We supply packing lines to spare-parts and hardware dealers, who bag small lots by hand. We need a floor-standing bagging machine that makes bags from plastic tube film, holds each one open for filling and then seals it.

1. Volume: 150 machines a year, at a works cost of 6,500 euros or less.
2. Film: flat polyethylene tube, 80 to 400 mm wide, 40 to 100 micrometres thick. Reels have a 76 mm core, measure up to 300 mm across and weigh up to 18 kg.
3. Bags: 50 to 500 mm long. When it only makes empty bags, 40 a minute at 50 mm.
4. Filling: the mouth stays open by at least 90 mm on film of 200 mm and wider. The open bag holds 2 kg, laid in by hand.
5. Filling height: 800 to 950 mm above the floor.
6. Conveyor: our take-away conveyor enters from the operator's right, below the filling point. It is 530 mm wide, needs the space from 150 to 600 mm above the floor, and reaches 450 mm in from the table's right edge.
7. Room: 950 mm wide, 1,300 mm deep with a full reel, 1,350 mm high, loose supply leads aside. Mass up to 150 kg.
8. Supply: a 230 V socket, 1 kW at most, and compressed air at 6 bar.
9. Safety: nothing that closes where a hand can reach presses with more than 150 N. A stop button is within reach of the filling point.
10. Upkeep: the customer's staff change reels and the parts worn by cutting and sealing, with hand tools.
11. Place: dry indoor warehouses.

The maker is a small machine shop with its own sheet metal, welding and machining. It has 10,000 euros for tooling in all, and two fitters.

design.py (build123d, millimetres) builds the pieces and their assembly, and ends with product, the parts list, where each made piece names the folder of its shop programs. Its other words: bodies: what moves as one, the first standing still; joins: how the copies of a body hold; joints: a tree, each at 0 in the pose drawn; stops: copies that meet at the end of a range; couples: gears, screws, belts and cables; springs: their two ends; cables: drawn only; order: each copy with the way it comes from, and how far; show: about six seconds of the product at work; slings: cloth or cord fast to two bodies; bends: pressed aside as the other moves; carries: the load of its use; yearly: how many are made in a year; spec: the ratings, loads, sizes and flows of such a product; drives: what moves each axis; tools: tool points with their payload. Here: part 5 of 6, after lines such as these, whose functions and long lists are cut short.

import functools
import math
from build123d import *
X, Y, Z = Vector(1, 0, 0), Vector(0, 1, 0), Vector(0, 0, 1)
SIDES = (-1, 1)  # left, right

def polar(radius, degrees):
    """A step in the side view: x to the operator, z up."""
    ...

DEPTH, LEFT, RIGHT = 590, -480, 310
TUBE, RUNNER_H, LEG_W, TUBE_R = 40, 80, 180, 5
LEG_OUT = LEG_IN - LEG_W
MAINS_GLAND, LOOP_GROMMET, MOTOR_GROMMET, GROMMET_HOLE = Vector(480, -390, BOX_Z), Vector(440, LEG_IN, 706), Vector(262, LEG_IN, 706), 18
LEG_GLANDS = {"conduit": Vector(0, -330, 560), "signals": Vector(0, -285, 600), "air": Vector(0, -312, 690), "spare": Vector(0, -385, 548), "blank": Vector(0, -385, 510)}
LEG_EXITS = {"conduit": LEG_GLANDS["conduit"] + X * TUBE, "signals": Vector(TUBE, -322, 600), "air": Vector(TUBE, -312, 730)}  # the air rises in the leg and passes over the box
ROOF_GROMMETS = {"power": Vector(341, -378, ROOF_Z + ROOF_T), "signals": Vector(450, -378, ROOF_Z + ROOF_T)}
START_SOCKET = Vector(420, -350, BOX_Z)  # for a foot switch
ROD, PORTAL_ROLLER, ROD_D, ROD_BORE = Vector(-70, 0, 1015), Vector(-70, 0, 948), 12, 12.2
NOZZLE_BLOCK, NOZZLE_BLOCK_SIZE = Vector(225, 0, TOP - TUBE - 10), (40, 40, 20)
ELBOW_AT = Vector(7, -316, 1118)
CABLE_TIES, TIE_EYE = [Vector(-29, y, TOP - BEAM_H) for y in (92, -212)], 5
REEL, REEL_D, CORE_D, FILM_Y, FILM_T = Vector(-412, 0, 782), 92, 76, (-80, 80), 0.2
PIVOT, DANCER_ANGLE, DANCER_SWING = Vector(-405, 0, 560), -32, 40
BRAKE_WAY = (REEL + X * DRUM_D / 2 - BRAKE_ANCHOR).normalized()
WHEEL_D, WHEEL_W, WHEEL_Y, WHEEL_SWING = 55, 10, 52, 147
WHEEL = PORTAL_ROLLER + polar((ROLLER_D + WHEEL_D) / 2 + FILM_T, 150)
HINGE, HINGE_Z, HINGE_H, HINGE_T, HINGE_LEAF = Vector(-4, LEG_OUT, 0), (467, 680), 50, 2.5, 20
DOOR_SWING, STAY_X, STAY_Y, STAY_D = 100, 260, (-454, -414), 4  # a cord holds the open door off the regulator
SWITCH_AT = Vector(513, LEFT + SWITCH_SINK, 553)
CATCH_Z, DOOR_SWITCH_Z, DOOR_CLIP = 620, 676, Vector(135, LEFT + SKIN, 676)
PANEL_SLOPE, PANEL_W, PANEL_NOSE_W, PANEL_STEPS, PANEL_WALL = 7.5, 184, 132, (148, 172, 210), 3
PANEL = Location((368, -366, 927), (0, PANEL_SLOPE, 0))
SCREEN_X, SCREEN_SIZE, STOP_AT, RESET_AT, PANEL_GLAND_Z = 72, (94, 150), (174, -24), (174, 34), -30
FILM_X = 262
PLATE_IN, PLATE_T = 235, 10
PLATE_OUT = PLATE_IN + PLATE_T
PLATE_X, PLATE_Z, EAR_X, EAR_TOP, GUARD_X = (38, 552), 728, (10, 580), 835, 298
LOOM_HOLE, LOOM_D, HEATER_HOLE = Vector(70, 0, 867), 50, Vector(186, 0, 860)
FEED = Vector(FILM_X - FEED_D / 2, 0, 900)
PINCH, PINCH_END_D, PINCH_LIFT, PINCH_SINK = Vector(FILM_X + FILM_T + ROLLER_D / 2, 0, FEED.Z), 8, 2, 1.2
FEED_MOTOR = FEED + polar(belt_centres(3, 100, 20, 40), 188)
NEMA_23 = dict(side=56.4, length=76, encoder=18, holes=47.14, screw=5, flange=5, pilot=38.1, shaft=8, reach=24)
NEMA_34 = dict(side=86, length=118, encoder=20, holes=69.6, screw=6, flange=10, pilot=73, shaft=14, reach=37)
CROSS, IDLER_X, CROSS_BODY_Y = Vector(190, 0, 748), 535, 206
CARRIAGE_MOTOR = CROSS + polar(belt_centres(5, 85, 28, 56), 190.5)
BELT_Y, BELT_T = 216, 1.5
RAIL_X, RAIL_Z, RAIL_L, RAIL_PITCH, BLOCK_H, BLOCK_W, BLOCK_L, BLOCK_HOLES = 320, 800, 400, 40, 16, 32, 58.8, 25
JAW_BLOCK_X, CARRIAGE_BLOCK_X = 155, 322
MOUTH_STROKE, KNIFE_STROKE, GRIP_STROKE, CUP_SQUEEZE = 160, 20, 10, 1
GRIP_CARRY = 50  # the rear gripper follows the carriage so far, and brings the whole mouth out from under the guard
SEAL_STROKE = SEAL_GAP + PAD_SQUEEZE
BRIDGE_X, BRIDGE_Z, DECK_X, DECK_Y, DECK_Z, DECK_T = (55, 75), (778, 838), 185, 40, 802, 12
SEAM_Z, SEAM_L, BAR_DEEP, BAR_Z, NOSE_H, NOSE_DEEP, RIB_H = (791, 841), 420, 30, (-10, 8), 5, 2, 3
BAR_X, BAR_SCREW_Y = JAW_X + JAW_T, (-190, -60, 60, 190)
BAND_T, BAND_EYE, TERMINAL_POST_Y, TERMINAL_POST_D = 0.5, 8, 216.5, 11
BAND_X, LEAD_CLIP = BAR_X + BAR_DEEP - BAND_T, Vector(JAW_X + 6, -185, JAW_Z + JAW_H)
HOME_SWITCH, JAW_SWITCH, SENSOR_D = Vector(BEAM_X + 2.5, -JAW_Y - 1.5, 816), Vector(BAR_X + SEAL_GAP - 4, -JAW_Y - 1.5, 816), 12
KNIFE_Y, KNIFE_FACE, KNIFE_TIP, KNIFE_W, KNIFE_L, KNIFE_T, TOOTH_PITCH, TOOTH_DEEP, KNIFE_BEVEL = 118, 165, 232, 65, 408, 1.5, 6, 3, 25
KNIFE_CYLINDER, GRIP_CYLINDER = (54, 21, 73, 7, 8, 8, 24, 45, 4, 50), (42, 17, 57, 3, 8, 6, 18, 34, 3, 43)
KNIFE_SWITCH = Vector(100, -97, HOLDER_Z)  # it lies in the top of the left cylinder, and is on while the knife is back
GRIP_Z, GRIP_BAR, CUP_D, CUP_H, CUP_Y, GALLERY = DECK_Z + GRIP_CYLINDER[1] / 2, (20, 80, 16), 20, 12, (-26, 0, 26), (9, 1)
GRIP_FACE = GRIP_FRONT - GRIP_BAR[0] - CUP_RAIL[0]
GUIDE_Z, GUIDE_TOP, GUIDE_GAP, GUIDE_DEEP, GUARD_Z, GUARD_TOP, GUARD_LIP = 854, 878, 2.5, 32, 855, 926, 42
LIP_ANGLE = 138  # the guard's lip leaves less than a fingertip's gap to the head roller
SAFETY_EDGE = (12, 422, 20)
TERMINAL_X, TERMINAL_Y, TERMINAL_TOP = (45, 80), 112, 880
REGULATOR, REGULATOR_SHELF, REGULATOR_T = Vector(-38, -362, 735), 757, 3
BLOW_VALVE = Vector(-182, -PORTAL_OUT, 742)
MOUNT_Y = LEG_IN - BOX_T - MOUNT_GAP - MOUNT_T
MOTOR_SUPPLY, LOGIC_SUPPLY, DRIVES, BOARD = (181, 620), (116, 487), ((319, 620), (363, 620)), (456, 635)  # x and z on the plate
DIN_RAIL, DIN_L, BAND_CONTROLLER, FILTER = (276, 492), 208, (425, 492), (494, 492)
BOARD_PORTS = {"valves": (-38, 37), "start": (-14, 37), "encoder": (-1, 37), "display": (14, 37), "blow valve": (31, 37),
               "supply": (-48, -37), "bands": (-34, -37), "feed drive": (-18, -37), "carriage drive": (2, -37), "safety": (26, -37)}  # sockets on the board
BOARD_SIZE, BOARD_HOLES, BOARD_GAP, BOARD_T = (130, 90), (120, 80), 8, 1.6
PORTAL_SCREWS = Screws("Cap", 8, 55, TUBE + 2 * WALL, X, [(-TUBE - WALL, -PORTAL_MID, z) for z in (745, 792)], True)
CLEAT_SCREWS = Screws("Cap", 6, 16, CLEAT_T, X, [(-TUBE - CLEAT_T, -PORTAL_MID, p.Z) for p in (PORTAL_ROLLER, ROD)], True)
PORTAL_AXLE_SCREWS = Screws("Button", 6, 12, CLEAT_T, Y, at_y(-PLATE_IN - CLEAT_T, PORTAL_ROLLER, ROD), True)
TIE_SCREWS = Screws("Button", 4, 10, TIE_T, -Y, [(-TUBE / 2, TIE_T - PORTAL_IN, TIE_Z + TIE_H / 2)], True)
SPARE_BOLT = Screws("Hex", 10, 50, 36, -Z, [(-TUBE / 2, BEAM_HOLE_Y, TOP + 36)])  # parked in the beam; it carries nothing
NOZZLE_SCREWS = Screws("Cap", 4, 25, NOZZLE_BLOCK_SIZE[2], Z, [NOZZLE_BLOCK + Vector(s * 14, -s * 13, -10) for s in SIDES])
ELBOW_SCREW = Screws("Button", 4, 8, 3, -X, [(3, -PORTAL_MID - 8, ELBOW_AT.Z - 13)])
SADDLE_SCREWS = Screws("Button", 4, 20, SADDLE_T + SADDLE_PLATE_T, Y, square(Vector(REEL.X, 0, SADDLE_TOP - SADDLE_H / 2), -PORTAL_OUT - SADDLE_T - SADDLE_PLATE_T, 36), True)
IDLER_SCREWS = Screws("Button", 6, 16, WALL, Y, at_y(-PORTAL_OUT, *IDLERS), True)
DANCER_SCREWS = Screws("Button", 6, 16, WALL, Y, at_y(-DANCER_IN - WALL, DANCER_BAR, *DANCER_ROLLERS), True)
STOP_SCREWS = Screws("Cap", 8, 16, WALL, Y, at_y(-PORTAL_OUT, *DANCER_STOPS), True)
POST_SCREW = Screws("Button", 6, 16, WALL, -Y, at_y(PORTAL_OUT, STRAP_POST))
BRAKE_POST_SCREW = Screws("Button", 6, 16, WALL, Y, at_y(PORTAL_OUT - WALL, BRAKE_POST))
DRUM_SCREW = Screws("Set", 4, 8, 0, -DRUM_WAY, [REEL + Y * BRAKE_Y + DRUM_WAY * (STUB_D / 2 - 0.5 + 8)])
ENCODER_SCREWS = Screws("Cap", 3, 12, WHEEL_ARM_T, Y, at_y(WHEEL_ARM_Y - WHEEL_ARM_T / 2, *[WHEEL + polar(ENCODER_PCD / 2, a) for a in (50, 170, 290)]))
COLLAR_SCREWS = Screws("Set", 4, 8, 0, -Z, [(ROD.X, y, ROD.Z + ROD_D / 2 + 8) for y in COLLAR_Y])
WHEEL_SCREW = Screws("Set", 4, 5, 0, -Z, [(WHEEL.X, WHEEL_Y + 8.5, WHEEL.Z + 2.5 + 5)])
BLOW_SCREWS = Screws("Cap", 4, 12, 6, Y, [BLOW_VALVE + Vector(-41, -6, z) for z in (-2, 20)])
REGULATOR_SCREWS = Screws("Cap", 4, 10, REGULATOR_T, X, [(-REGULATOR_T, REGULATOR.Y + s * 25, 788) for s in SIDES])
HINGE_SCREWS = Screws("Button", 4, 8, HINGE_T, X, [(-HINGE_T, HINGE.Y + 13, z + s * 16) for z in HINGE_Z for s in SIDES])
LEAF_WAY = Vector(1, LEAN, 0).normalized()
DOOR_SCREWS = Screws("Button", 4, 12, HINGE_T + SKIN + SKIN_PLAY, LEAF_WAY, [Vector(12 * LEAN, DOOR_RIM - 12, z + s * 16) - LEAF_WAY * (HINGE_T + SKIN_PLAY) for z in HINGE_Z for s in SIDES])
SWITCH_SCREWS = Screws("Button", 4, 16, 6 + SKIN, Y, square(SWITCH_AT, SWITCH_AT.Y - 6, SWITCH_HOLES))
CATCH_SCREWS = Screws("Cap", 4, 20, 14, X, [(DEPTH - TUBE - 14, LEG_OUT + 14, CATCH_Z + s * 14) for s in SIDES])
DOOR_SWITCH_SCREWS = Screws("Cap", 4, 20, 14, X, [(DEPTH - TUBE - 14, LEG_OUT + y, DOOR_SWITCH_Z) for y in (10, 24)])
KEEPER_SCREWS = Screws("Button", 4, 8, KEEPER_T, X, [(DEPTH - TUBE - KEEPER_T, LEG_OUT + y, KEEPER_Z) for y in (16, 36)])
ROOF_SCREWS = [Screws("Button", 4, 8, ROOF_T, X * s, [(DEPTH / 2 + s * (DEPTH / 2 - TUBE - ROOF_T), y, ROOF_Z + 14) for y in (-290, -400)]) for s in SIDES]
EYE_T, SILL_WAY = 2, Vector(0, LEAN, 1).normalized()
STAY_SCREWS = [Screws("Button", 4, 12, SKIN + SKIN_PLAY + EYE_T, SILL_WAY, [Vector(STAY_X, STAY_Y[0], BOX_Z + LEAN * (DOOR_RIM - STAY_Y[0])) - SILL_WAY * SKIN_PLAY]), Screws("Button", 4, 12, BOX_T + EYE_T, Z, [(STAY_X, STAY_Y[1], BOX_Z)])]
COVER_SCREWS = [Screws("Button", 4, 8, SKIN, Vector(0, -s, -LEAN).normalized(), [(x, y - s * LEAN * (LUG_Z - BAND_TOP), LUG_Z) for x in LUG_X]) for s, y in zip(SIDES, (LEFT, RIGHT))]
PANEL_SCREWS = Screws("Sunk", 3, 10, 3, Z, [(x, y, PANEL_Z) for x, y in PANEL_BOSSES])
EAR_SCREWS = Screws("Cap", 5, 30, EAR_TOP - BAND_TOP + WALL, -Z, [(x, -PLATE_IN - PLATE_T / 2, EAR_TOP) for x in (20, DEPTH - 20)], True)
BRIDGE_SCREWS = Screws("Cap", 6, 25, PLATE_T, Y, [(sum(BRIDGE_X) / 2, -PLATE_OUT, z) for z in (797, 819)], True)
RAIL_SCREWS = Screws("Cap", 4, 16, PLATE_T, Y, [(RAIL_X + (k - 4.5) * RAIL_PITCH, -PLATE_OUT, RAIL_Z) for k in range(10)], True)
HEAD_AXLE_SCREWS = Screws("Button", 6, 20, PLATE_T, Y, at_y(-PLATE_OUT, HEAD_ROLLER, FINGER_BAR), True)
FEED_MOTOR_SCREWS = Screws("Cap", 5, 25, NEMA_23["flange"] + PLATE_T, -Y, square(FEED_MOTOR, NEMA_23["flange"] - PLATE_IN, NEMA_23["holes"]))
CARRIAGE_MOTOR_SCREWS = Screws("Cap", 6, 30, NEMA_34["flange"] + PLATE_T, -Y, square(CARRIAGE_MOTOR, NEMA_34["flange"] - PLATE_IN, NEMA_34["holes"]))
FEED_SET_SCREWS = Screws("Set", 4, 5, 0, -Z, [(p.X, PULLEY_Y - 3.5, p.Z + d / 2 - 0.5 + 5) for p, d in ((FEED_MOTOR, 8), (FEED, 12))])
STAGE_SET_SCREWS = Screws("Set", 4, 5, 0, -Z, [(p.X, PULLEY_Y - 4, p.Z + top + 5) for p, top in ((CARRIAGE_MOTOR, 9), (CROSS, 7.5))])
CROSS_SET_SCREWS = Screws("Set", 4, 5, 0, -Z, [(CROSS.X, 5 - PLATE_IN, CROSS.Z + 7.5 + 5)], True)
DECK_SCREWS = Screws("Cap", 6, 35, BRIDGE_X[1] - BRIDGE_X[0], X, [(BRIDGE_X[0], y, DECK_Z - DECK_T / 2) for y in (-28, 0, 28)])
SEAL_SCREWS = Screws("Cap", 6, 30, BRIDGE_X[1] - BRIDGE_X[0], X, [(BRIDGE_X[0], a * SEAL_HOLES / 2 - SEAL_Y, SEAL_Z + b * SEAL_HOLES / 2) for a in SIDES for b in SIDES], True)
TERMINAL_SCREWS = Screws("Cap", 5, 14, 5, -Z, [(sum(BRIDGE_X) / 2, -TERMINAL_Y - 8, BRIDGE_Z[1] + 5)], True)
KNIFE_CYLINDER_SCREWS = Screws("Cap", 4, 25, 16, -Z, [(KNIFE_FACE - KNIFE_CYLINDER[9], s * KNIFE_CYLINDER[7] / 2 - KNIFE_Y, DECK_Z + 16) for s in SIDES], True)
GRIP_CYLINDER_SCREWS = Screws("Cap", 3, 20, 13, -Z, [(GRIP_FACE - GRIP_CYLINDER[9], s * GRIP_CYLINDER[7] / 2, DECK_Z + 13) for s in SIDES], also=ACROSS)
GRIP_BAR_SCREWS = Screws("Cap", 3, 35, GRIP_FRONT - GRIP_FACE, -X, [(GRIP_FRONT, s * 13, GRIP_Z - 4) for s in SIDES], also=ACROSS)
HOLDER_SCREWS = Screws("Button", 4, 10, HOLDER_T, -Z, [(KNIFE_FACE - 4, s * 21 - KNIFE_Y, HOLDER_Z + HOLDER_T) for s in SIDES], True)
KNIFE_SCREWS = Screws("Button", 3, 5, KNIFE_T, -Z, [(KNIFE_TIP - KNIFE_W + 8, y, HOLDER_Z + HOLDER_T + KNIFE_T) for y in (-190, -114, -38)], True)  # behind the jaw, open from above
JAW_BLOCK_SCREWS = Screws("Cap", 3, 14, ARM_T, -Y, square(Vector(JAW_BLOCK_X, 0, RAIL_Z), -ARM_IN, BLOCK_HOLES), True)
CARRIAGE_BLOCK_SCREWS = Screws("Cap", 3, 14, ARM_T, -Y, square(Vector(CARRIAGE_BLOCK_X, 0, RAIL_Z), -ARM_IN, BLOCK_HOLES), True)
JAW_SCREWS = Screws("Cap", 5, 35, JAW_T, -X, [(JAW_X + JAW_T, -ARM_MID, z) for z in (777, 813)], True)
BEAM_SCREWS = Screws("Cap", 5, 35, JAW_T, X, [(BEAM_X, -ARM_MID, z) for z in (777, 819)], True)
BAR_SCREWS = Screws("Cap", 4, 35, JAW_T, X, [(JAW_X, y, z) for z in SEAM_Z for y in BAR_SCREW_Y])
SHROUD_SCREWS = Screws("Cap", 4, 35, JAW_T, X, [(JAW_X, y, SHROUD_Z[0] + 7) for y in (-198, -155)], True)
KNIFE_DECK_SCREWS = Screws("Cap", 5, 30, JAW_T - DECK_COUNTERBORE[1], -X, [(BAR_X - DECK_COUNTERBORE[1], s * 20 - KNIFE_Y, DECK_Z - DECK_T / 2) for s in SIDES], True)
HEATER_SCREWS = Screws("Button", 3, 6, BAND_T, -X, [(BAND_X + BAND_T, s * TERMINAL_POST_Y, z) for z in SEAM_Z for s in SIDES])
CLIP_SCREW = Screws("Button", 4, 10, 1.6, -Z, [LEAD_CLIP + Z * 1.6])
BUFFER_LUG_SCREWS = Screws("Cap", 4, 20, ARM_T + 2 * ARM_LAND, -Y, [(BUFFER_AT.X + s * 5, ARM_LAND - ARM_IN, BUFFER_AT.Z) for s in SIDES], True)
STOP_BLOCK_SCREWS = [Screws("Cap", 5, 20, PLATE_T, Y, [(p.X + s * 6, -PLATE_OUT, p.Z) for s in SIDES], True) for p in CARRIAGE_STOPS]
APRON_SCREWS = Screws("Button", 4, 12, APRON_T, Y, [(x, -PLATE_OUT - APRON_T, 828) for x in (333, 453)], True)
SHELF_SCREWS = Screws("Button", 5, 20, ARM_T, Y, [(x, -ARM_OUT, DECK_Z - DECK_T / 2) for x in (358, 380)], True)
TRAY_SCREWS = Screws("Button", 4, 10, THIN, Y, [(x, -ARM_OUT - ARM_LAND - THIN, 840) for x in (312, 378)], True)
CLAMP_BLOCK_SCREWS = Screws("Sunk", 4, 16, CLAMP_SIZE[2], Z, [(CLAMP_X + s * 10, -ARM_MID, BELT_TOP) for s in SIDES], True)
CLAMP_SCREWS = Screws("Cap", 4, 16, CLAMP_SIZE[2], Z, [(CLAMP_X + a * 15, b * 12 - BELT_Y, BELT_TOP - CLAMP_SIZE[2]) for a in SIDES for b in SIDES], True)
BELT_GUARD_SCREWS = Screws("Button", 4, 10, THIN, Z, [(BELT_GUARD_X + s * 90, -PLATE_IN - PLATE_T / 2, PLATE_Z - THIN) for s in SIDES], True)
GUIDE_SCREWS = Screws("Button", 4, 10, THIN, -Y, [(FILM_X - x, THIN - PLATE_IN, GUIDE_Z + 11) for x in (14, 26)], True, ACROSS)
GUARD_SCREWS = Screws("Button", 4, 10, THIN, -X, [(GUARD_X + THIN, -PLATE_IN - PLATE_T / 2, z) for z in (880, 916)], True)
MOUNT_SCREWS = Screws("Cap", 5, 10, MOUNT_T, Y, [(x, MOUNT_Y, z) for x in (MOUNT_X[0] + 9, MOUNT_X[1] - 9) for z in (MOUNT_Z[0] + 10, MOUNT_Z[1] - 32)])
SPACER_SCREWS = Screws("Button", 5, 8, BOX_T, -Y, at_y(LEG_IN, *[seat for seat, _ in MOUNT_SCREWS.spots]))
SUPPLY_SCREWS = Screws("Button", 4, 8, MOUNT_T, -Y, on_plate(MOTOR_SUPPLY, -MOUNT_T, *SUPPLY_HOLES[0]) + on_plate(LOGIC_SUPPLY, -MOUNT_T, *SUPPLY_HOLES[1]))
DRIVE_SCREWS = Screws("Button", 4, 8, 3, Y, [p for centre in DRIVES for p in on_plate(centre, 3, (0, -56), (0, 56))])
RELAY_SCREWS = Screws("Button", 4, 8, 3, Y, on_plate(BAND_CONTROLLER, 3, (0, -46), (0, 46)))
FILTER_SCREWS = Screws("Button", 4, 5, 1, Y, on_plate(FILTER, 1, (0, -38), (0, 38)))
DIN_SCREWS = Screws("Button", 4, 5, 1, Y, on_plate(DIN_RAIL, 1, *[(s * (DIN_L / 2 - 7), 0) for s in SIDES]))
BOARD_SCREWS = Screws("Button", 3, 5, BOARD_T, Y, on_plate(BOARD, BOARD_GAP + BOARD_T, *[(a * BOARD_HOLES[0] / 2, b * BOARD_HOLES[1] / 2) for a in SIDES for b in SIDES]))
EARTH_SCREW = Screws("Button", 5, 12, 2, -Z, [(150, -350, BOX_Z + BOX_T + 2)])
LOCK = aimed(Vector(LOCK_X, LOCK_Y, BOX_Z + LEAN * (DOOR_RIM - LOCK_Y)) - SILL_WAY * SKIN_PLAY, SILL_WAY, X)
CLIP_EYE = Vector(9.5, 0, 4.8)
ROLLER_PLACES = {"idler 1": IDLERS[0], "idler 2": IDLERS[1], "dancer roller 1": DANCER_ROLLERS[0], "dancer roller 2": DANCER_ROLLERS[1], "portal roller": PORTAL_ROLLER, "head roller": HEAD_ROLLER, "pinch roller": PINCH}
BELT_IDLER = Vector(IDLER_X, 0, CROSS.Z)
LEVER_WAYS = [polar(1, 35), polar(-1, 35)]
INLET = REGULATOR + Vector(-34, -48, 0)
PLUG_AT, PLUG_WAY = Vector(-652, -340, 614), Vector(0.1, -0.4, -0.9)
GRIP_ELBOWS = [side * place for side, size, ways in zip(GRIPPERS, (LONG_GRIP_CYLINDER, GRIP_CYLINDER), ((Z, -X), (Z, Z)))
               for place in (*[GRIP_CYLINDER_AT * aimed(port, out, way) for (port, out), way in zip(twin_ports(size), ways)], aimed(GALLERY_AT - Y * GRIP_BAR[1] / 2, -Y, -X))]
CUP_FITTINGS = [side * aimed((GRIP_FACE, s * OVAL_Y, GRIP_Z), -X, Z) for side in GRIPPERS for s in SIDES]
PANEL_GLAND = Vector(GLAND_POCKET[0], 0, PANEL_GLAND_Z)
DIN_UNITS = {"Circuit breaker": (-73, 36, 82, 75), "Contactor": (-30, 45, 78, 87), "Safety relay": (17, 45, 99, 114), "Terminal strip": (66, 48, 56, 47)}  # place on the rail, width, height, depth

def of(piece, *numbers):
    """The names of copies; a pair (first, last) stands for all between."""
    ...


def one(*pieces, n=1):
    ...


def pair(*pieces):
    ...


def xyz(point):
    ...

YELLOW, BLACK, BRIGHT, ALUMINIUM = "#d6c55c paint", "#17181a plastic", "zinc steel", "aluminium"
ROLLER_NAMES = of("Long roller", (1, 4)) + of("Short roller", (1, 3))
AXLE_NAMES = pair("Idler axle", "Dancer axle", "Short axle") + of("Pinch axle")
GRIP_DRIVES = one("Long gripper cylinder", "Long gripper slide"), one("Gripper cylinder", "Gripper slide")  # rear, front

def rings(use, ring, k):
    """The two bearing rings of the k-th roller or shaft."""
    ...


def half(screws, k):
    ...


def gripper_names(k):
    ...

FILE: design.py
BODIES = {
    "frame": of("Rear leg"),
    "reel": [*one("Reel shaft", "Film reel", "Brake drum"), *pair("Reel disc", "Clamping lever"), *DRUM_SCREW.names],
    "dancer": [*pair("Dancer arm", "Dancer axle", "Pivot bush"), *one("Dancer bar", "Spring anchor"), *of("Lock nut M4", 7), *of("Roller bearing inner", (5, 8)), *DANCER_SCREWS.names],
    "wheel arm": [*one("Wheel arm", "Wheel hub", "Encoder"), *ENCODER_SCREWS.names],
    "measuring wheel": [*one("Encoder shaft", "Measuring wheel", "Wheel tyre"), *WHEEL_SCREW.names],
    "pinch": [*of("Pinch axle"), *rings("Roller", "inner", 6)],
    **{name: [ROLLER_NAMES[k], *rings("Roller", "outer", k)] for k, name in enumerate(ROLLER_PLACES)},
    "feed": [*one("Feed shaft", "Feed sleeve", "Feed pulley"), *rings("Shaft", "inner", 0), FEED_SET_SCREWS.names[1]],
    "feed rotor": [*one("Feed motor shaft", "Feed motor pulley"), FEED_SET_SCREWS.names[0]],
    "carriage": [*one("Front beam", "Shelf", "Tray"), *pair("Pressure pad", "Carriage arm", "Clamp block", "Belt clamp", "Buffer lug"), *of("Buffer", (1, 4)), *of("Dowel", 11, 12), *of("Rail block", 3, 4),
                 *of("Gripper cylinder"), *of("Gripper elbow", 4, 5), *half(GRIP_CYLINDER_SCREWS, 1),
                 *[name for s in (CARRIAGE_BLOCK_SCREWS, BUFFER_LUG_SCREWS, BEAM_SCREWS, SHELF_SCREWS, TRAY_SCREWS, CLAMP_BLOCK_SCREWS, CLAMP_SCREWS) for name in s.names]],
    "cross shaft": [*one("Cross shaft", "Cross shaft pulley"), *pair("Belt pulley"), *of("Key", (1, 3)), *rings("Shaft", "inner", 1), *CROSS_SET_SCREWS.names, STAGE_SET_SCREWS.names[1]],
    "carriage rotor": [*one("Carriage motor shaft", "Carriage motor pulley"), STAGE_SET_SCREWS.names[0]],
    "left belt idler": of("Idler pulley", 1),
    "right belt idler": of("Idler pulley", 2),
    "seal": [*one("Jaw frame", "Knife guard", "Lead clip"), *pair("Jaw arm", "Heated bar", "Heater", "Seal rod", "Floating joint", "Rail block", "Knife deck", "Knife cylinder"),
             *of("Band terminal", (1, 4)), *of("Knife fitting", (1, 4)), *of("Dowel", (5, 10)),
             *[name for s in (JAW_BLOCK_SCREWS, JAW_SCREWS, BAR_SCREWS, HEATER_SCREWS, SHROUD_SCREWS, KNIFE_DECK_SCREWS, KNIFE_CYLINDER_SCREWS, CLIP_SCREW) for name in s.names]],
    "knife": [*one("Knife holder", "Knife"), *pair("Knife slide"), *HOLDER_SCREWS.names, *KNIFE_SCREWS.names],
    "rear gripper": gripper_names(0),
    "front gripper": gripper_names(1),
    "plug": of("Mains plug"),
    "door": [*one("Door", "Catch plate", "Cable clamp", "Door switch magnet", "Switch plate", "Switch knob", "Main switch", "Lock barrel", "Barrel nut"), *pair("Hinge door leaf"), *of("Lock nut M4", (1, 5)),
             *DOOR_SCREWS.names, *SWITCH_SCREWS.names, *STAY_SCREWS[0].names],
    "door lock": of("Lock cam"),
}


def joined(how, firsts, seconds):
    return [[a, b, how] for a, b in zip(firsts, seconds * len(firsts) if len(seconds) == 1 else seconds)]


LEGS = one("Rear leg", "Front leg")
JOINS = [  # welds are MIG; those round the band and the caps are dressed flush
    *joined("weld", of("Leg cap", (1, 4)), [leg for leg in LEGS for _ in SIDES]),
    *joined("weld", pair("Cross member") + one("Rear rail", "Front rail") + pair("Band corner") + of("Box wall", 1, 1), LEGS * 4),
    *joined("weld", pair("Runner"), [LEGS[0], "Cross member-1"]),
    *joined("weld", of("Tube cap", (1, 5)), pair("Cross member", "Runner") + of("Portal arm")),
    *joined("weld", of("Portal weld nut", (1, 4)), of("Rear leg", 1, 1) + of("Rear rail", 1, 1)),
    *joined("weld", of("Band corner", 3, 4), one("Rear rail", "Front rail")),
    *joined("weld", pair("Band corner", "Cover lug"), of("Left rail")),
    *joined("weld", of("Band corner", 3, 4) + of("Cover lug", 3, 4), of("Right rail")),
    *joined("weld", of("Weld nut", (1, 6)), [*pair("Runner"), "Leg cap-1", "Cross member-1", "Leg cap-3", "Cross member-2"]),
    *joined("weld", pair("Upright") + of("Portal arm"), of("Portal beam")),
    *joined("weld", pair("Upright cap"), pair("Upright")),
    *joined("crimp", of("Rivet nut", (1, 4)), of("Upright", 1, 1, 2, 2)),
    *[j for k in range(7) for j in joined("press", rings("Roller", "inner", k), [AXLE_NAMES[k]]) + joined("press", rings("Roller", "outer", k), [ROLLER_NAMES[k]])],
    *[j for k, shaft in enumerate(one("Feed shaft", "Cross shaft")) for j in joined("press", rings("Shaft", "inner", k), [shaft]) + joined("press", rings("Shaft", "outer", k), one("Left side plate", "Right side plate"))],
    *joined("press", pair("Pivot bush") + of("Wheel hub"), pair("Dancer arm") + of("Wheel arm")),
    *joined("press", of("Insert", (1, 4)), of("Panel housing")),  # set with a hot iron
    *joined("glue", one("Feed sleeve", "Film scale", "Catch plate", "Touch display") + pair("Pressure pad"), one("Feed shaft", "Guard", "Door", "Panel housing") + of("Front beam", 1, 1)),
    *joined("snap", one("Small blanking plug", "Large blanking plug") + of("Leg grommet", (1, 3)), LEGS[:1]),
    *joined("snap", pair("Wall grommet"), of("Box wall")),
    *joined("snap", of("Loom grommet"), of("Left side plate")),
    *joined("snap", pair("Roof grommet"), of("Box roof")),
    *joined("press", of("Dowel", (1, 12)), of("Bridge", 1, 1, 1, 1) + [name for n in (1, 2) for name in one("Jaw arm", "Knife deck", "Knife deck", n=n)] + pair("Carriage arm")),
    *joined("snap", one(*DIN_UNITS), of("DIN rail")),
    *joined("glue", one("Cable clamp", "Door switch magnet"), of("Door")),
    *joined("glue", of("Safety edge") + pair("Cable tie"), of("Guard") + of("Portal beam", 1, 1)),
    *joined("glue", of("Panel foot", (1, 4)), of("Panel base")),
    *joined("rests", of("Panel foot", (1, 4)) + pair("Nose foot"), of("Table cover")),
]


def hinge(name, at, on="frame", axis=Y, **more):
    return {"name": name, "type": "hinge", "on": on, "moves": name, "at": xyz(at), "axis": xyz(axis), **more}


def slide(name, at, stroke, on="frame", axis=X, **more):
    return {"name": name, "type": "slide", "on": on, "moves": name, "at": xyz(at), "axis": xyz(axis), "range": [0, stroke], **more}


JOINTS = [
    hinge("reel", REEL),  # its weight keeps it in the open saddles; it lifts out once the film is cut and the brake band is slipped off
    hinge("dancer", PIVOT, axis=-Y, range=[0, DANCER_SWING]),
    hinge("wheel arm", ROD, range=[0, WHEEL_SWING]),
    hinge("measuring wheel", WHEEL + Y * WHEEL_Y, "wheel arm"),
    slide("pinch", PINCH, PINCH_LIFT),
    *[hinge(name, at, name.split()[0] if name.startswith(("dancer", "pinch")) else "frame") for name, at in ROLLER_PLACES.items()],
    hinge("feed", FEED),
    hinge("feed rotor", FEED_MOTOR - Y * PLATE_IN),
    slide("carriage", (CARRIAGE_BLOCK_X, 0, RAIL_Z), MOUTH_STROKE),
    hinge("cross shaft", CROSS),
    hinge("carriage rotor", CARRIAGE_MOTOR - Y * PLATE_IN),
    hinge("left belt idler", BELT_IDLER - Y * BELT_Y),
    hinge("right belt idler", BELT_IDLER + Y * BELT_Y),
    slide("seal", (JAW_BLOCK_X, 0, RAIL_Z), SEAL_STROKE),
    slide("knife", (KNIFE_FACE, 0, DECK_Z + KNIFE_CYLINDER[1] / 2), KNIFE_STROKE, "seal"),
    slide("rear gripper", (GRIP_FACE, 0, GRIP_Z), GRIP_STROKE + GRIP_CARRY, after={"carriage": GRIP_CARRY}),  # while the mouth is shut, the front gripper stops it
    slide("front gripper", (2 * FILM_X - GRIP_FACE, 0, GRIP_Z), GRIP_STROKE, "carriage", -X),
    hinge("door", HINGE + Z * HINGE_Z[0], axis=-Z, range=[0, DOOR_SWING], holds_by=one("Magnet catch", "Catch plate"), after={"door lock": 90}),
    hinge("door lock", LOCK.position, "door", SILL_WAY, range=[0, 90], holds_by=one("Lock barrel", "Lock cam")),  # the key is the door's grip
    {"name": "plug", "type": "ball", "on": "frame", "moves": "plug", "at": xyz(PLUG_AT), "axis": xyz(PLUG_WAY), "slack": True},
]


SEAL_BAR = 4  # 643 N, which the carriage's motor holds with 206 N in the stage belt; until its switch is on, the jaw has only 0.8 bar and 129 N


def push(bore, count, bar=6):
    """What so many pistons give."""
    return round(bar / 10 * count * math.pi * bore ** 2 / 4)


DRIVEN = [
    {"joint": "feed", "by": one("Feed motor", "Feed motor shaft"), "rated": 2.6, "peak": 4.4, "speed": 1375},
    {"joint": "carriage", "by": one("Carriage motor", "Carriage motor shaft"), "rated": 700, "peak": 1180, "speed": 600},  # the drive has this current only on the SHUT line, and 130 N without it
    {"joint": "seal", "by": one("Seal cylinder", "Seal rod"), "rated": push(32, 2, SEAL_BAR), "peak": push(32, 2, SEAL_BAR), "speed": 100},  # two cylinders, of which the left is named
    {"joint": "knife", "by": one("Knife cylinder", "Knife slide"), "rated": push(16, 4), "peak": push(16, 4), "speed": 200},  # two cylinders of two pistons each, of which the left is named
    *[{"joint": name, "by": GRIP_DRIVES[k], "rated": push(10, 2), "peak": push(10, 2), "speed": 200} for k, name in enumerate(("rear gripper", "front gripper"))],
]


# ---- Order of assembly
def put(names, way, travel):
    return {"put": [names] if isinstance(names, str) else names, "from": xyz(way), "travel": travel}


def each(names, ways, travel):
    return [put(name, way, travel) for name, way in zip(names, ways)]


def driven_in(*sets, only=None):
    """One step for each way that the screws point; only: the first or second half of each set."""
    steps = []
    for s in sets:
        ways = {}
        for name, (_, way) in zip(s.names, s.spots):
            if only is None or name in half(s, only):
                ways.setdefault(tuple(xyz(-way)), []).append(name)
        steps += [put(names, way, s.length + 2) for way, names in ways.items()]
    return steps


def group(name, first, *steps):
    return {"group": name, "steps": [{"put": [first] if isinstance(first, str) else first}, *steps]}


def wound(*names):
    # belts are laid over their pulleys, and the strap's loops are slid on before its post and bar are screwed in
    return [{"put": [name], "in_place": "wound"} for name in names]


def bearing(use, n):
    return one(f"{use} bearing inner", f"{use} bearing outer", n=n)


def roller_group(k):
    return group(list(ROLLER_PLACES)[k], ROLLER_NAMES[k], put(AXLE_NAMES[k], Y, 600), put(bearing("Roller", 2 * k + 1), -Y, 45), put(bearing("Roller", 2 * k + 2), Y, 45))


def oval_steps(k):
    return put(of("Oval cup", 2 * k + 1, 2 * k + 2), X * (1 - 2 * k), 8)


def gripper_steps(k):
    ahead, left = X * (1 - 2 * k), Y * (2 * k - 1)
    return [put(GRIP_DRIVES[k], Z, 60), *driven_in(GRIP_CYLINDER_SCREWS, only=k), *each(of("Gripper elbow", 3 * k + 1, 3 * k + 2), (left, -left), 6),
            group(f"cups {k + 1}", of("Gripper bar", k + 1), put(of("Gripper elbow", 3 * k + 3), left, 6), put(of("Port plug", k + 1), -left, 6), put(of("Cup rail", k + 1), -ahead, 10), put(of("Cup fitting", 2 * k + 1, 2 * k + 2), -ahead, 6)),
            put(f"@cups {k + 1}", ahead, 70), *driven_in(GRIP_BAR_SCREWS, only=k), put(of("Suction cup", (3 * k + 1, 3 * k + 3)), ahead, 8)]


def plate_steps(k):
    inside = Y * (1 - 2 * k)
    return [put(bearing("Shaft", k + 1), inside, 12), put(bearing("Shaft", k + 3), inside, 12), put(of("Guide rail", k + 1), inside, 15), *driven_in(RAIL_SCREWS, only=k)]


BOTH = (-Y, Y)
FRAME_STEPS = [
    {"put": LEGS[:1]}, *[{"put": [name], "path": [[5, 0, 0], [0, 0, 80]]} for name in pair("Portal weld nut")], *each(pair("Leg cap"), (-Z, Z), 10), put("Box wall-1", X, 20), put(LEGS[1], X, 20), *each(of("Leg cap", 3, 4), (-Z, Z), 10),
    put(pair("Cross member") + one("Rear rail", "Front rail"), Y, 20), put(of("Portal weld nut", 3, 4), X, 35), put(pair("Runner"), -X, 20), put(pair("Tube cap"), Y, 10), put(of("Tube cap", 3, 4), -X, 10),
    put(of("Band corner", (1, 4)), Z, 100), put(one("Left rail", "Right rail"), Z, 100), put(of("Cover lug", (1, 4)), Z, 10), put(of("Weld nut", (1, 6)), -Z, 12),
    *[step for k in range(1, 7) for step in (group(f"foot {k}", one("Foot stud", "Foot base", n=k), put(of("Foot nut", k), Z, 45)), put(f"@foot {k}", -Z, 40))],
    put(one("Small blanking plug", "Large blanking plug") + of("Conduit gland", 2) + pair("Cable gland"), -X, 15), put(pair("Leg grommet"), X, 12), put(pair("Wall grommet"), Y, 12),
]
BOX_STEPS = [
    put(of("Plate spacer", (1, 4)), -Y, 10), *driven_in(SPACER_SCREWS), put("Earth lug-1", Z, 10), *driven_in(EARTH_SCREW), put("Flange nut M5-9", -Z, 10),
    group("electrics", "Mounting plate-1", put([*one("Motor supply", "Logic supply", "Band controller", "Mains filter", "DIN rail"), *pair("Stepper drive"), *of("Board spacer", (1, 4))], -Y, 10),
          put("Controller board-1", -Y, 10), *driven_in(SUPPLY_SCREWS, DRIVE_SCREWS, RELAY_SCREWS, FILTER_SCREWS, DIN_SCREWS, BOARD_SCREWS), put(one(*DIN_UNITS), -Y, 12)),
    put("@electrics", -Y, 230), *driven_in(MOUNT_SCREWS), put(["Cable gland-3", "Start socket-1"], -Z, 15), put(pair("Gland nut M16"), Z, 12),
    put(one("Magnet catch", "Door switch", "Lock keeper"), -X, 10), *driven_in(CATCH_SCREWS, DOOR_SWITCH_SCREWS, KEEPER_SCREWS),
    group("door", "Door-1", put("Main switch-1", Y, 10), put(one("Switch plate", "Switch knob"), -Y, 10), *driven_in(SWITCH_SCREWS), put(one("Catch plate", "Cable clamp", "Door switch magnet"), Y, 10),
          *[put(one("Hinge door leaf", "Hinge frame leaf", n=n), -X, 10) for n in (1, 2)], *driven_in(DOOR_SCREWS), put(of("Lock nut M4", (1, 4)), LEAF_WAY, 10),
          put("Door stay-1", SILL_WAY, 12), *driven_in(STAY_SCREWS[0]), put("Lock nut M4-5", SILL_WAY, 10), put("Lock barrel-1", -SILL_WAY, 20), put("Barrel nut-1", SILL_WAY, 16)),
    put("@door", -Y, 80), *driven_in(HINGE_SCREWS), *driven_in(STAY_SCREWS[1]), put("Lock nut M4-6", Z, 10),
    {"put": ["Lock cam-1"], "turn": {"at": xyz(LOCK.position), "axis": xyz(SILL_WAY), "angle": 90}, "path": [xyz(SILL_WAY * 24), [-80, 0, 0], [0, 40, 0], [0, 0, 400]]},
    put("Box roof-1", Z, 130), *driven_in(*ROOF_SCREWS), put(pair("Roof grommet"), Z, 10), put("Leg grommet-3", X, 12),
]
HEAD_STEPS = [
    group("bridge", "Bridge-1", put(pair("Dowel"), -Y, 10), put(of("Dowel", 3, 4), Y, 10), put("Deck-1", X, 20), *driven_in(DECK_SCREWS), *[put(one("Seal cylinder", "Seal rod", n=n), X, 20) for n in (1, 2)],
          *driven_in(SEAL_SCREWS), put(pair("Seal fitting", "Seal elbow"), Z, 10), *gripper_steps(0), put("Valve terminal-1", Z, 20), *driven_in(TERMINAL_SCREWS)),
    group("feed roller", "Feed shaft-1", put("Feed sleeve-1", Y, 480)),
    group("cross shaft", "Cross shaft-1", put(of("Key", 2, 3), Z, 6), *each(pair("Belt pulley"), BOTH, 75), *driven_in(CROSS_SET_SCREWS)),
    roller_group(5), roller_group(6),
    group("right plate", "Right side plate-1", *plate_steps(1)),
    *[step for k in (0, 1) for step in (
        group(f"knife drive {k + 1}", of("Knife deck", k + 1), put(of("Dowel", 3 * k + 6, 3 * k + 7), X, 10), put(one("Knife cylinder", "Knife slide", n=k + 1), Z, 10), *driven_in(KNIFE_CYLINDER_SCREWS, only=k),
              put(of("Knife fitting", 2 * k + 1, 2 * k + 2), Z, 8)),
        group(f"jaw arm {k + 1}", of("Jaw arm", k + 1), put(of("Dowel", 3 * k + 5), X, 10), put(of("Rail block", k + 1), BOTH[k], 10), *driven_in(JAW_BLOCK_SCREWS, only=k)),
        group(f"carriage arm {k + 1}", of("Carriage arm", k + 1), put(of("Dowel", k + 11), -X, 10), put(of("Rail block", k + 3), BOTH[k], 10), *driven_in(CARRIAGE_BLOCK_SCREWS, only=k),
              put(of("Buffer lug", k + 1), BOTH[k], 10), *driven_in(BUFFER_LUG_SCREWS, only=k), *each(of("Buffer", k + 1, k + 3), (-X, X), 8)))],
    group("jaw", "Jaw frame-1", put("@knife drive 1", -X, 12), put("@knife drive 2", -X, 12), *driven_in(KNIFE_DECK_SCREWS), put("@jaw arm 1", -X, 12), put("@jaw arm 2", -X, 12), *driven_in(JAW_SCREWS),
          put("Knife holder-1", Z, 40), *driven_in(HOLDER_SCREWS), put(pair("Heated bar") + of("Knife guard"), X, 10), *driven_in(BAR_SCREWS, SHROUD_SCREWS), put(of("Band terminal", (1, 4)), X, 10), put(pair("Heater"), X, 10), *driven_in(HEATER_SCREWS),
          put(pair("Floating joint"), -X, 14)),
    group("carriage", "Front beam-1", put(pair("Pressure pad"), -X, 10), put("@carriage arm 1", X, 12), put("@carriage arm 2", X, 12), *driven_in(BEAM_SCREWS), put("Shelf-1", X, 60), *driven_in(SHELF_SCREWS),
          *gripper_steps(1), oval_steps(1), put("Tray-1", Z, 30), *driven_in(TRAY_SCREWS), put(pair("Clamp block"), -Z, 10), *driven_in(CLAMP_BLOCK_SCREWS)),

    group("head", "Left side plate-1", *plate_steps(0), put(one("Feed motor", "Feed motor shaft"), Y, 30), put(one("Carriage motor", "Carriage motor shaft"), Y, 42), *driven_in(FEED_MOTOR_SCREWS, CARRIAGE_MOTOR_SCREWS),
          put(of("Flange nut M5", (1, 4)) + of("Flange nut M6", (1, 4)), -Y, 14), put(["Loom grommet-1", "Cable gland-4"], -Y, 16),
          put("@bridge", Y, 20), *driven_in(BRIDGE_SCREWS, only=0), put("@feed roller", Y, 40), put("@cross shaft", Y, 45), put("@head roller", Y, 15), put("Finger bar-1", Y, 15), *driven_in(HEAD_AXLE_SCREWS, only=0),
          put("@pinch roller", Y, 15), put("@right plate", Y, 20), *driven_in(BRIDGE_SCREWS, HEAD_AXLE_SCREWS, only=1),
          *[{"put": [name], "path": [[0, 0, -30], [380, 0, 0]]} for name in one("Film comb", "Film guide")], *driven_in(GUIDE_SCREWS),
          put("@jaw", X, 510), oval_steps(0), put("Lead clip-1", Z, 12), *driven_in(CLIP_SCREW),
          put("Knife-1", X, 90), *driven_in(KNIFE_SCREWS),  # the blade goes in and out through the open mouth
          *each(pair("Stop block"), BOTH[::-1], 8), *driven_in(STOP_BLOCK_SCREWS[0]), put("@carriage", X, 340), *each(of("Stop block", 3, 4), BOTH[::-1], 8), *driven_in(STOP_BLOCK_SCREWS[1]),
          *[step for n, way in ((1, Y), (2, -Y)) for step in (put(one("Idler stud", "Idler pulley", n=n), way, 25), put(of("Lock nut M8", n + 6), -way, 14))],
          *wound(*pair("Carriage belt")), put(pair("Belt clamp"), -Z, 10), *driven_in(CLAMP_SCREWS), put(pair("Belt guard"), -Z, 50), *driven_in(BELT_GUARD_SCREWS),
          put("Key-1", Z, 6), put(one("Feed motor pulley", "Feed pulley", "Carriage motor pulley", "Cross shaft pulley"), -Y, 32), *driven_in(FEED_SET_SCREWS), put(STAGE_SET_SCREWS.names, Z, 45),
          *wound(*one("Feed belt", "Stage belt")),  # each is hung on its small pulley and pushed sideways onto the large one, which has no flanges
          put(one("Home switch", "Jaw switch"), -Y, 25), put(pair("Switch nut"), -Y, 32), put(pair("Pinch spring"), X, 22),
          put("Guard-1", X, 40), *driven_in(GUARD_SCREWS), put("Film scale-1", polar(1, LIP_ANGLE - 90), 10), put("Safety edge-1", X, 10), {"put": ["Mouth frame-1"], "path": [[20, 0, 0], [0, 0, 60]]}, *driven_in(APRON_SCREWS)),
    put("@head", Z, 160), *driven_in(EAR_SCREWS),
    *[{"put": [name], "path": [[0, 0, -10], [math.copysign(22, DEPTH / 2 - seat.X), math.copysign(45, -seat.Y), 0], [0, math.copysign(120, -seat.Y), 0], [0, 0, -130]]} for name, (seat, _) in zip(of("Flange nut M5", (5, 8)), EAR_SCREWS.spots)],
]
COVER_STEPS = [
    put("Table cover-1", Z, 160), *driven_in(*COVER_SCREWS),
    group("panel", "Panel housing-1", put(of("Insert", (1, 4)), -Z, 8), put("Touch display-1", polar(-1, 90 - PANEL_SLOPE), 60), put("Stop ring-1", polar(1, 90 - PANEL_SLOPE), 5), put(one("Stop button", "Stop mushroom"), polar(1, 90 - PANEL_SLOPE), 30),
          put("Reset button-1", polar(1, 90 - PANEL_SLOPE), 30), put(pair("Button nut"), polar(-1, 90 - PANEL_SLOPE), 30), put("Conduit gland-1", polar(-1, -PANEL_SLOPE), 14), put("Gland nut M20-1", polar(1, -PANEL_SLOPE), 9),
          group("panel base", "Panel base-1", put(pair("Nose foot"), -Z, 12), put(of("Lock nut M4", 8, 9), Z, 10)), put("@panel base", -Z, 14), *driven_in(PANEL_SCREWS), put(of("Panel foot", (1, 4)), -Z, 5)),
    put("@panel", Z, 20),
]
UNWIND_STEPS = [
    group("portal", "Portal beam-1", *each(pair("Upright"), BOTH, 10), put(pair("Upright cap"), Z, 10), put("Portal arm-1", X, 10), put("Tube cap-5", X, 10), put(of("Rivet nut", (1, 4)), -X, 16), put("Tie strip-1", -X, 40), *driven_in(TIE_SCREWS),
          *driven_in(SPARE_BOLT), put(pair("Cable tie"), -Z, 10),
          put("Nozzle block-1", -Z, 10), *driven_in(NOZZLE_SCREWS), put("Nozzle fitting-1", -X, 10), *each(pair("Hose connector"), BOTH, 10), *each(one("Left hose", "Right hose"), BOTH, 10), *each(pair("Flat nozzle"), BOTH, 10),
          put("Union elbow-1", X, 10), *driven_in(ELBOW_SCREW)),
    put("@portal", Z, 450), put(of("Crush tube", (1, 4)), -X, 40), put(one("Left bracket", "Right bracket"), -X, 20), *driven_in(PORTAL_SCREWS),
    *[roller_group(k) for k in range(5)],
    *[{"put": [f"@idler {n}"], "path": [[-420, 0, 0]]} for n in (2, 1)], *driven_in(IDLER_SCREWS),
    put(of("Roller cleat", (1, 4)), -X, 10), *driven_in(CLEAT_SCREWS), put("@portal roller", -X, 40),
    group("film gauge", "Wheel arm-1", put("Wheel hub-1", Y, 32), put(one("Encoder", "Encoder shaft"), Y, 32), *driven_in(ENCODER_SCREWS), put(one("Measuring wheel", "Wheel tyre"), -Y, 20), *driven_in(WHEEL_SCREW),
          put("Portal rod-1", Y, 340), *each(pair("Rod collar"), BOTH, 300), *driven_in(COLLAR_SCREWS)),
    put("@film gauge", polar(1, 150), 60), *driven_in(PORTAL_AXLE_SCREWS),
    *driven_in(STOP_SCREWS), *each(of("Lock nut M8", (3, 6)), (Y, Y, -Y, -Y), 14), put("Band post-1", -Y, 10), put("Brake post-1", Y, 10), *driven_in(POST_SCREW, BRAKE_POST_SCREW),
    group("dancer", "Dancer bar-1", put("Dancer arm-1", -Y, 10), put("@dancer roller 1", Y, 10), put("@dancer roller 2", Y, 10), put("Dancer arm-2", Y, 10), *driven_in(DANCER_SCREWS), *each(pair("Pivot bush"), BOTH[::-1], 8),
          put("Spring anchor-1", Y, 14), put("Lock nut M4-7", -Y, 10)),
    put("@dancer", polar(1, DANCER_ANGLE), 120), *each(pair("Pivot screw"), BOTH, 22), *each(pair("Lock nut M8"), BOTH[::-1], 14), *wound("Dancer strap-1"),
    *each(pair("Saddle"), BOTH, 10), *each(one("Saddle plate", "Slotted plate"), BOTH, 10), *driven_in(SADDLE_SCREWS),
    group("reel", "Reel shaft-1", put("Reel disc-2", Y, 270), put("Film reel-1", -Y, 420), put("Reel disc-1", -Y, 280), *each(pair("Clamping lever"), LEVER_WAYS, 16),
          put("Brake drum-1", Y, 16), *driven_in(DRUM_SCREW)),
    put("@reel", Z, 60), *wound("Brake band-1"), put("Brake spring-1", BRAKE_WAY.cross(Y), 20), {"put": ["Film web-1"], "in_place": "threaded"},
    group("regulator", one("Regulator", "Filter bowl", "Gauge case", "Gauge dial", "Air coupler"), put("Regulator bracket-1", Z, 40), put("Regulator nut-1", Z, 18), put("Regulator knob-1", Z, 10)),
    put("@regulator", -X, 20), *driven_in(REGULATOR_SCREWS), put(one("Blow valve base", "Blow valve"), -Y, 20), *driven_in(BLOW_SCREWS), put("Mains plug-1", -X, 20),
]

# ---- Cables and tubes
def lead(d, finish, *stations, on=()):
    """Stations are points, or (point, heading); on: (body, first, last) for those that do not stand still."""
    points = [Vector(s[0] if isinstance(s, tuple) and len(s) == 2 else s) for s in stations]
    chords = [(b - a).normalized() for a, b in zip(points, points[1:])]
    ways = [Vector(s[1]) if isinstance(s, tuple) and len(s) == 2 else a + b for s, a, b in zip(stations, chords[:1] + chords, chords + chords[-1:])]
    bodies = [on[0] if on and k in range(len(points))[on[1]:on[2]] else "frame" for k in range(len(points))]
    return {"d": d, "finish": finish, "through": [[body, xyz(p), xyz(way.normalized())] for body, p, way in zip(bodies, points, ways)]}


def socket(name):
    x, z = BOARD_PORTS[name]
    return Vector(BOARD[0] + x, MOUNT_Y - BOARD_GAP - BOARD_T, BOARD[1] + z)


def to_board(name):
    """The last stations of a lead that comes to a socket from the front."""
    return [socket(name) + Vector(-8, -50, -10), (socket(name) - Y * 8, Y), (socket(name), Y)]


def through_roof(name, x, y):
    """The stations of a lead in one of the roof's grommets, so far off its middle."""
    return [(ROOF_GROMMETS[name] + Vector(x, y, z), -Z) for z in (6, -8)]


def to_safety_relay(k):
    """The last stations of a lead from the head."""
    return [*through_roof("signals", 3.5 * k - 3.5, -5), (430, -400 - 3.5 * k, 610), (335, -412 - 3.5 * k, 515), ((308 - 6 * k, MOUNT_Y - DIN_UNITS["Safety relay"][3], 500), Y)]


def wire(finish, a, b, level=0):
    """From a terminal (x, depth, z) along the gap between the two rows of units to another, or to a socket."""
    ends = []
    for end in (a, b):
        if isinstance(end, str):
            p = socket(end)
            ends.append([(p, -Y), (p + Vector(0, -22, -14), -Z)])
        else:
            ends.append([(Vector(end[0], MOUNT_Y - end[1], end[2]), Z * math.copysign(1, WIRE_GAP - end[2]))])
    ahead = X * math.copysign(1, ends[1][0][0].X - ends[0][0][0].X)
    for stations, s in zip(ends, (1, -1)):
        p = stations[-1][0]
        stations.append((Vector(p.X, p.Y, WIRE_GAP + level) + ahead * s * 12, ahead * s))
    return lead(3, finish, *ends[0], *[(p, -way) for p, way in ends[1][::-1]])


def arch(d, port, end, top, on=()):
    """A tube from the valve terminal over to a fitting that faces up."""
    start, end = Vector(*port[:2], TERMINAL_TOP - 6), Vector(end)
    across = Vector(end.X - start.X, end.Y - start.Y)
    rise = min(across.length / 2, top - start.Z - 4)
    return lead(d, BLUE, (start, Z), (start + across / 2 + Z * (top - start.Z), across), (Vector(end.X, end.Y, top - rise), -Z), (end, -Z), on=on)


WIRE_GAP, BLUE, GREY, SHEATH = 555, "#2bb3e8 plastic", "grey plastic", "black rubber"
PANEL_OUT = polar(-1, -PANEL_SLOPE)
CONDUIT = [((PANEL * Pos(PANEL_GLAND - X * 20)).position, PANEL_OUT), (251, -400, 892), (136, -468, 888), (16, -507, 842), (-58, -492, 779), (-121, -445, 698), (-140, -385, 560), (-175, -362, 410), (-225, -340, 300),
           (-258, -278, 252), (-232, -222, 300), (-170, -245, 390), (-112, -305, 510), (LEG_GLANDS["conduit"] - X * 30, X), (LEG_GLANDS["conduit"] - X * 20, X)]
SIGNAL_WAY = [(LEG_GLANDS["signals"] - X * 28, X), (LEG_GLANDS["signals"] + X * 2, X), (LEG_EXITS["signals"] - X * 2, X), (LEG_EXITS["signals"] + X * 20, X), ((240, -352, 600), X), ((385, -356, 604), X)]
ELBOW_ENDS = [(place * Pos(8, 0, 9.5)).position for place in GRIP_ELBOWS]
CUP_ENDS = [(place * Pos(0, 0, 8)).position for place in CUP_FITTINGS]


def in_panel(*point):
    return (PANEL * Pos(*point)).position


def through_conduit(aside):
    shift = Y * aside
    return [(in_panel(PANEL_GLAND + X * 12) + shift, PANEL_OUT), (CONDUIT[0][0] + shift, PANEL_OUT), *CONDUIT[1:-2], (LEG_GLANDS["conduit"] - X * 30 + shift, X), (LEG_GLANDS["conduit"] + X * 46 + shift, X)]


def carriage_tube(k, body, *last):
    """Out through the left plate, forward, back in under it and up to the carriage in a hanging loop."""
    step, bundle, x, y = 4.5 * k, polar(3.6, 72 * k), 330 + 4.5 * (k // 3), -192 + 4.5 * (k % 3)
    tube = lead(4, BLUE, ((49 + step, -TERMINAL_Y, 874), -Y), ((53 + step, -PLATE_OUT, 872), -Y), (62 + step, -290, 840), (130, -322, 790 - step), (380, -330, 765 - step), (LOOP_GROMMET + bundle - Y * 45 + Z * 14),
                (LOOP_GROMMET + bundle - Y * 8, Y), (LOOP_GROMMET + bundle + Y * 4, Y), ((440, -222 + step, 670), -Z), ((385, -222 + step, 575), -X), ((x, -218 + step, 650), Z), ((x, y, 715), Z), ((x, y, 805), Z),
                ((x, -160, 840 - 4.5 * (k % 3)), Y), *last, on=("carriage", 12, None))
    for station in tube["through"][-2:]:
        station[0] = body
    return tube


def gripper_tube(port, end, body=None):
    """From the valve terminal down to the deck, and forward under the knife to a fitting that faces the rear; one that moves hangs in a loop beside the deck."""
    x, y, d = port
    run = [((108, end.Y, 782), -Z), ((124, end.Y, 766), X), ((140, end.Y, 786), Z), ((164, end.Y, end.Z), X)] if body else [((136, end.Y, end.Z), X)]
    return lead(d, BLUE, ((x, y, TERMINAL_TOP - 6), Z), ((x + 19, y, 904), X), ((108, end.Y, 850), -Z), *run, (end, X), on=(body, -1, None) if body else ())


def heater_lead(k, *first):
    """From a band's terminal to the clip on the jaw, then in a slack loop to the gland."""
    lift = polar(2.1, 120 * k - 90)
    eye, hole = LEAD_CLIP + CLIP_EYE + lift, HEATER_HOLE + lift
    on_jaw = [*first, ((eye.X + 10, -229, 843 + 4 * k), -X), (eye - Y * 36 + Z, Y), (eye + Y * 8, Y)]
    return lead(3.5, "white plastic", *on_jaw, ((190, -144, eye.Z), -X), ((174, -168, eye.Z), -Y), (hole - Y * PLATE_IN, -Y), (hole - Y * 272, -Y), (205, -312, 835 + 4 * k), (315, -370, 745 + 4 * k),
                *through_roof("power", 4 * k - 4, -6), (370 + 4 * k, -384, 590), ((BAND_CONTROLLER[0] - 18 + 8 * k, MOUNT_Y - 50, 516), Y), on=("seal", 0, len(on_jaw)))


# Supply rails
#   230 V, 4.4 A: plug, terminal strip, main switch, mains filter, 6 A breaker; from there the 24 V supply, and through the contactor the 48 V supply
#   48 V, 15.6 A (750 W supply): both stepper drives, and while they stand the band controller, whose pulses bring each band to 170 C;  24 V, 3.2 A (75 W supply): board, display, valves, sensors, safety relay
# Drivers and inputs
#   feed motor with its encoder: drive 1, 6 mm cable through the loom grommet;  carriage motor with its encoder: drive 2, 7 mm cable through a grommet in the box wall
#   seal, knife and grippers: valve terminal, 7 mm cable to the board's valve socket, which also brings the vacuum switch, and the knife's switch by a 3 mm lead that rolls with the jaw
#   impulse bands: band controller, one band at a time with 24 V and 17 A, 19.5 A while it is cold; a 2.5 mm2 silicone lead to the left end of each, and a return from their linked right ends; no mains leaves the box
#   film encoder, blow valve block and start socket: a socket of the board each
#   stop button (through the conduit, with the reset button), door switch, safety edge, home switch and jaw switch: two channels each to the safety relay
# The safety relay's outputs, which the board only passes on
#   contactor and SAFE, the feed of grippers, vacuum and dump valve: off on the stop button or the open door
#   SHUT, while the home switch is on: it feeds the seal's valve and gives drive 2 its full current; without it the carriage has 130 N, and turns back on the safety edge or the drive's alarm
#   CLAMPED, while the jaw switch is on too: it feeds the seal's 4 bar stage, the knife's valve and the band controller
CABLES = [
    lead(9, "white plastic", ((354, MOUNT_Y - 47, 492), -Y), (366, -366, 496), (435, -390, 494), (MAINS_GLAND + Z * 20, -Z), (MAINS_GLAND - Z * 26, -Z), (420, -404, 336), (290, -428, 305), (98, -455, 331), (-13, -475, 388), (-131, -475, 508),
         (-246, -455, 665), (-292, -380, 729), (-335, -330, 790), (-395, -318, 832), (-464, -318, 836), (-516, -318, 793), (-520, -318, 722), (-470, -320, 645), (-391, -324, 597), (-318, -328, 598), (-279, -330, 655), (-295, -334, 731),
         (-344, -342, 800), (-410, -332, 842), (-483, -330, 834), (-548, -322, 784), (-606, -318, 730), (-644, -322, 668), (PLUG_AT, PLUG_WAY), (PLUG_AT + PLUG_WAY * 40, PLUG_WAY), on=("plug", -1, None)),
    lead(18, BLACK, *CONDUIT),
    lead(5, GREY, in_panel(SCREEN_X - 14, 3, -24), *through_conduit(3), (120, -340, 570), (240, -356, 590), ((385, -360, 594), X), *to_board("display")),
    lead(3, GREY, (in_panel(STOP_AT[0] - 9.5, STOP_AT[1], -19), PANEL_OUT), in_panel(120, -20, -30), in_panel(60, -6, -33), *through_conduit(-3), (120, -385, 560), (240, -400, 560), ((282, MOUNT_Y - 114, 505), Y)),
    *[lead(2, colour, (in_panel(RESET_AT[0] + 3 * s, RESET_AT[1] - 9, -19), -Y), (in_panel(STOP_AT[0] + 3 * s, STOP_AT[1] + 9, -19), -Y)) for s, colour in zip(SIDES, ("red plastic", "blue plastic"))],
    lead(4, SHEATH, (WHEEL + Vector(0, 106, 28), Z), (-114, 112, 1055), (-76, 122, 1076), (CABLE_TIES[0] - Z * TIE_EYE, -Y), (-22, 52, 1034), (-20, -27, 1004), (-20, -137, 1045), (CABLE_TIES[1] - Z * TIE_EYE, -Y), (-26, -240, 1056),
         ((-24, -246, 1020), -Z), ((-26, -246, 925), -Z), (-36, -246, 890), (-46, -254, 868), (-46, -286, 832), (-45, -297, 790),
         (-48, -297, 680), (-56, -290, 622), *[(Vector(p) + Z * 2.1, way) for p, way in SIGNAL_WAY], *to_board("encoder"), on=("wheel arm", 0, 1)),
    lead(4, GREY, (BLOW_VALVE + Vector(34, -14, -14), X), (-100, -302, 700), (-72, -292, 620), *[(Vector(p) - Z * 2.1, way) for p, way in SIGNAL_WAY], *to_board("blow valve")),
    lead(6, SHEATH, (FEED_MOTOR + Vector(-NEMA_23["side"] / 2, -195, 0), -X), ((84, -222, 880), -Y), (84, -250, 872), (88, -285, 840), (140, -336, 775), (300, -372, 738), *through_roof("power", -4.5, 2), ((DRIVES[0][0], MOUNT_Y - 76, 645), Y)),
    lead(7, SHEATH, (CARRIAGE_MOTOR + Vector(NEMA_34["side"] / 2, -150, -22), X), (185, -180, 707), ((236, -220, 706), X), (MOTOR_GROMMET + Y * 4, -Y), (MOTOR_GROMMET - Y * 26, -Y), (300, -335, 732), *through_roof("power", 3.5, 2),
         ((DRIVES[1][0], MOUNT_Y - 76, 645), Y)),
    lead(7, GREY, ((72, -TERMINAL_Y, 860), -Y), ((73, -PLATE_OUT, 862), -Y), (78, -295, 835), (140, -350, 765), (400, -366, 745), *through_roof("signals", 0, 3), (432, -348, 660), *to_board("valves")[1:]),
    lead(3, SHEATH, ((TERMINAL_X[1], KNIFE_SWITCH.Y, 862), X), ((120, KNIFE_SWITCH.Y, 862), X), ((137, KNIFE_SWITCH.Y, 845), -Z), ((120, KNIFE_SWITCH.Y, 828), -X), (KNIFE_SWITCH, (-1, 0, -0.5)), on=("seal", 3, None)),
    *[lead(3, SHEATH, (switch - Y * 50, -Y), (300, -314 - 4 * k, 805), (425, -374 - 4 * k, 745), *to_safety_relay(k)) for k, switch in enumerate((HOME_SWITCH, JAW_SWITCH))],
    lead(3, SHEATH, ((GUARD_X + 7, -SAFETY_EDGE[1] / 2, GUARD_Z + 10), -Y), ((GUARD_X + 6, -252, GUARD_Z + 8), -Y), (325, -305, 822), (428, -382, 748), *to_safety_relay(2)),
    heater_lead(0, ((BAR_X + 11, -TERMINAL_POST_Y, SEAM_Z[0] + TERMINAL_POST_D / 2), Z), ((BAR_X + 11, -TERMINAL_POST_Y, 816), Z), (BAR_X + 9, -227, 832)),
    heater_lead(1, ((BAR_X + 14, -TERMINAL_POST_Y - TERMINAL_POST_D / 2, SEAM_Z[1] + 2), -Y)),
    heater_lead(2, ((BAR_X + 5, TERMINAL_POST_Y, SEAM_Z[1] + TERMINAL_POST_D / 2), (0, -0.5, 1)), *[((BAR_X + 2, s * 200, SEAM_Z[1] + BAR_Z[1] + 2), -Y) for s in (1, -1)], ((BAR_X + 2, -218, SEAM_Z[1] + BAR_Z[1] + 2), -Y)),
    lead(3.5, "white plastic", *[((BAR_X + 11, TERMINAL_POST_Y, z - s * TERMINAL_POST_D / 2), Z) for s, z in zip(SIDES, SEAM_Z)], on=("seal", 0, None)),
    # in the box
    lead(7, SHEATH, ((334, MOUNT_Y - 47, 480), -Y), (326, -378, 462), (270, -400, 456), (120, -410, 448), ((62, -412, 520), Z), ((62, -452, 625), Z), (DOOR_CLIP + Vector(0, 15, 4), X), (380, -456, 600), (SWITCH_AT + Vector(-22, 36, 12), X),
         on=("door", 5, None)),
    lead(7, SHEATH, (SWITCH_AT + Vector(-22, 36, -12), -X), (370, -458, 580), (DOOR_CLIP + Vector(0, 15, -4), -X), ((74, -452, 620), -Z), ((74, -410, 525), -Z), (130, -398, 462), (380, -392, 446), (470, -345, 462), ((FILTER[0], MOUNT_Y - 30, 472), Y),
         on=("door", 0, 4)),
    lead(4, "#f2cf1d plastic", ((DEPTH - TUBE - 7, LEG_OUT + 30, DOOR_SWITCH_Z), Y), (520, -384, 660), (440, -410, 540), (320, -412, 484), ((282, MOUNT_Y - 114, 479), Y)),
    lead(3, "#7fae2e plastic", ((334, MOUNT_Y - 26, 464), -Z), (333, -312, 442), (310, -368, 436), (215, -356, 433), (EARTH_SCREW.spots[0][0] + Vector(5, 0, -1), -X)),
    lead(3, GREY, (START_SOCKET + Z * 10, Z), (436, -346, 520), ((446, -340, 620), Z), *to_board("start")),
    wire(SHEATH, (FILTER[0] + 18, 24, 524), (204, 40, 533), 6),
    wire(SHEATH, (192, 20, 533), (150, 20, 535.5)),
    wire(SHEATH, (214, 30, 533), (250, 30, 531)),
    wire(SHEATH, (234, 20, 531), (200, 20, 570), 3),
    wire("red plastic", (290, 32, 570), (BAND_CONTROLLER[0] - 22, 32, 532), -4),
    wire("red plastic", (270, 22, 570), (DRIVES[0][0], 22, 570)),
    wire("red plastic", (255, 14, 570), (DRIVES[1][0], 14, 570), -3),
    wire("blue plastic", (100, 20, 535.5), "supply", -2),
    wire("blue plastic", (112, 12, 535.5), (288, 20, 541.5), -7),
    wire("blue plastic", (282, 60, 541.5), (240, 50, 531), 2),
    wire(GREY, (304, 40, 541.5), "safety", 2),
    wire(GREY, (DRIVES[0][0], 50, 570), "feed drive", -2),
    wire(GREY, (DRIVES[1][0], 60, 570), "carriage drive", -5),
    wire(GREY, (BAND_CONTROLLER[0] + 26, 22, 532), "bands", -8),
    # air
    lead(12, "#d9d6c6 plastic", (INLET - Z * 122, -Z), (-62, -414, 520), (-102, -418, 430), (-190, -420, 408), (-272, -422, 480), (-282, -424, 590), (-205, -428, 655), (-105, -432, 622), (-48, -438, 510), (-100, -440, 412), (-205, -442, 425),
         (-268, -446, 510), (-248, -448, 598), (-165, -450, 612), (-95, -454, 550)),
    lead(8, BLUE, (REGULATOR + Vector(-16, 42, 52), -X), (BLOW_VALVE + Vector(46, -22, 38), -X)),
    lead(8, BLUE, (BLOW_VALVE + Vector(-6, -22, 44), Z), (-196, -314, 930), (-171, -314, 1024), (-114, -315, 1085), (ELBOW_AT - X * 26, X), (ELBOW_AT - X * 10, X)),
    lead(8, BLUE, (ELBOW_AT + Y * 10, Y), (ELBOW_AT + Y * 190, Y), (50, -30, 1116), (NOZZLE_BLOCK - X * 90, X), (NOZZLE_BLOCK - X * 26, X)),
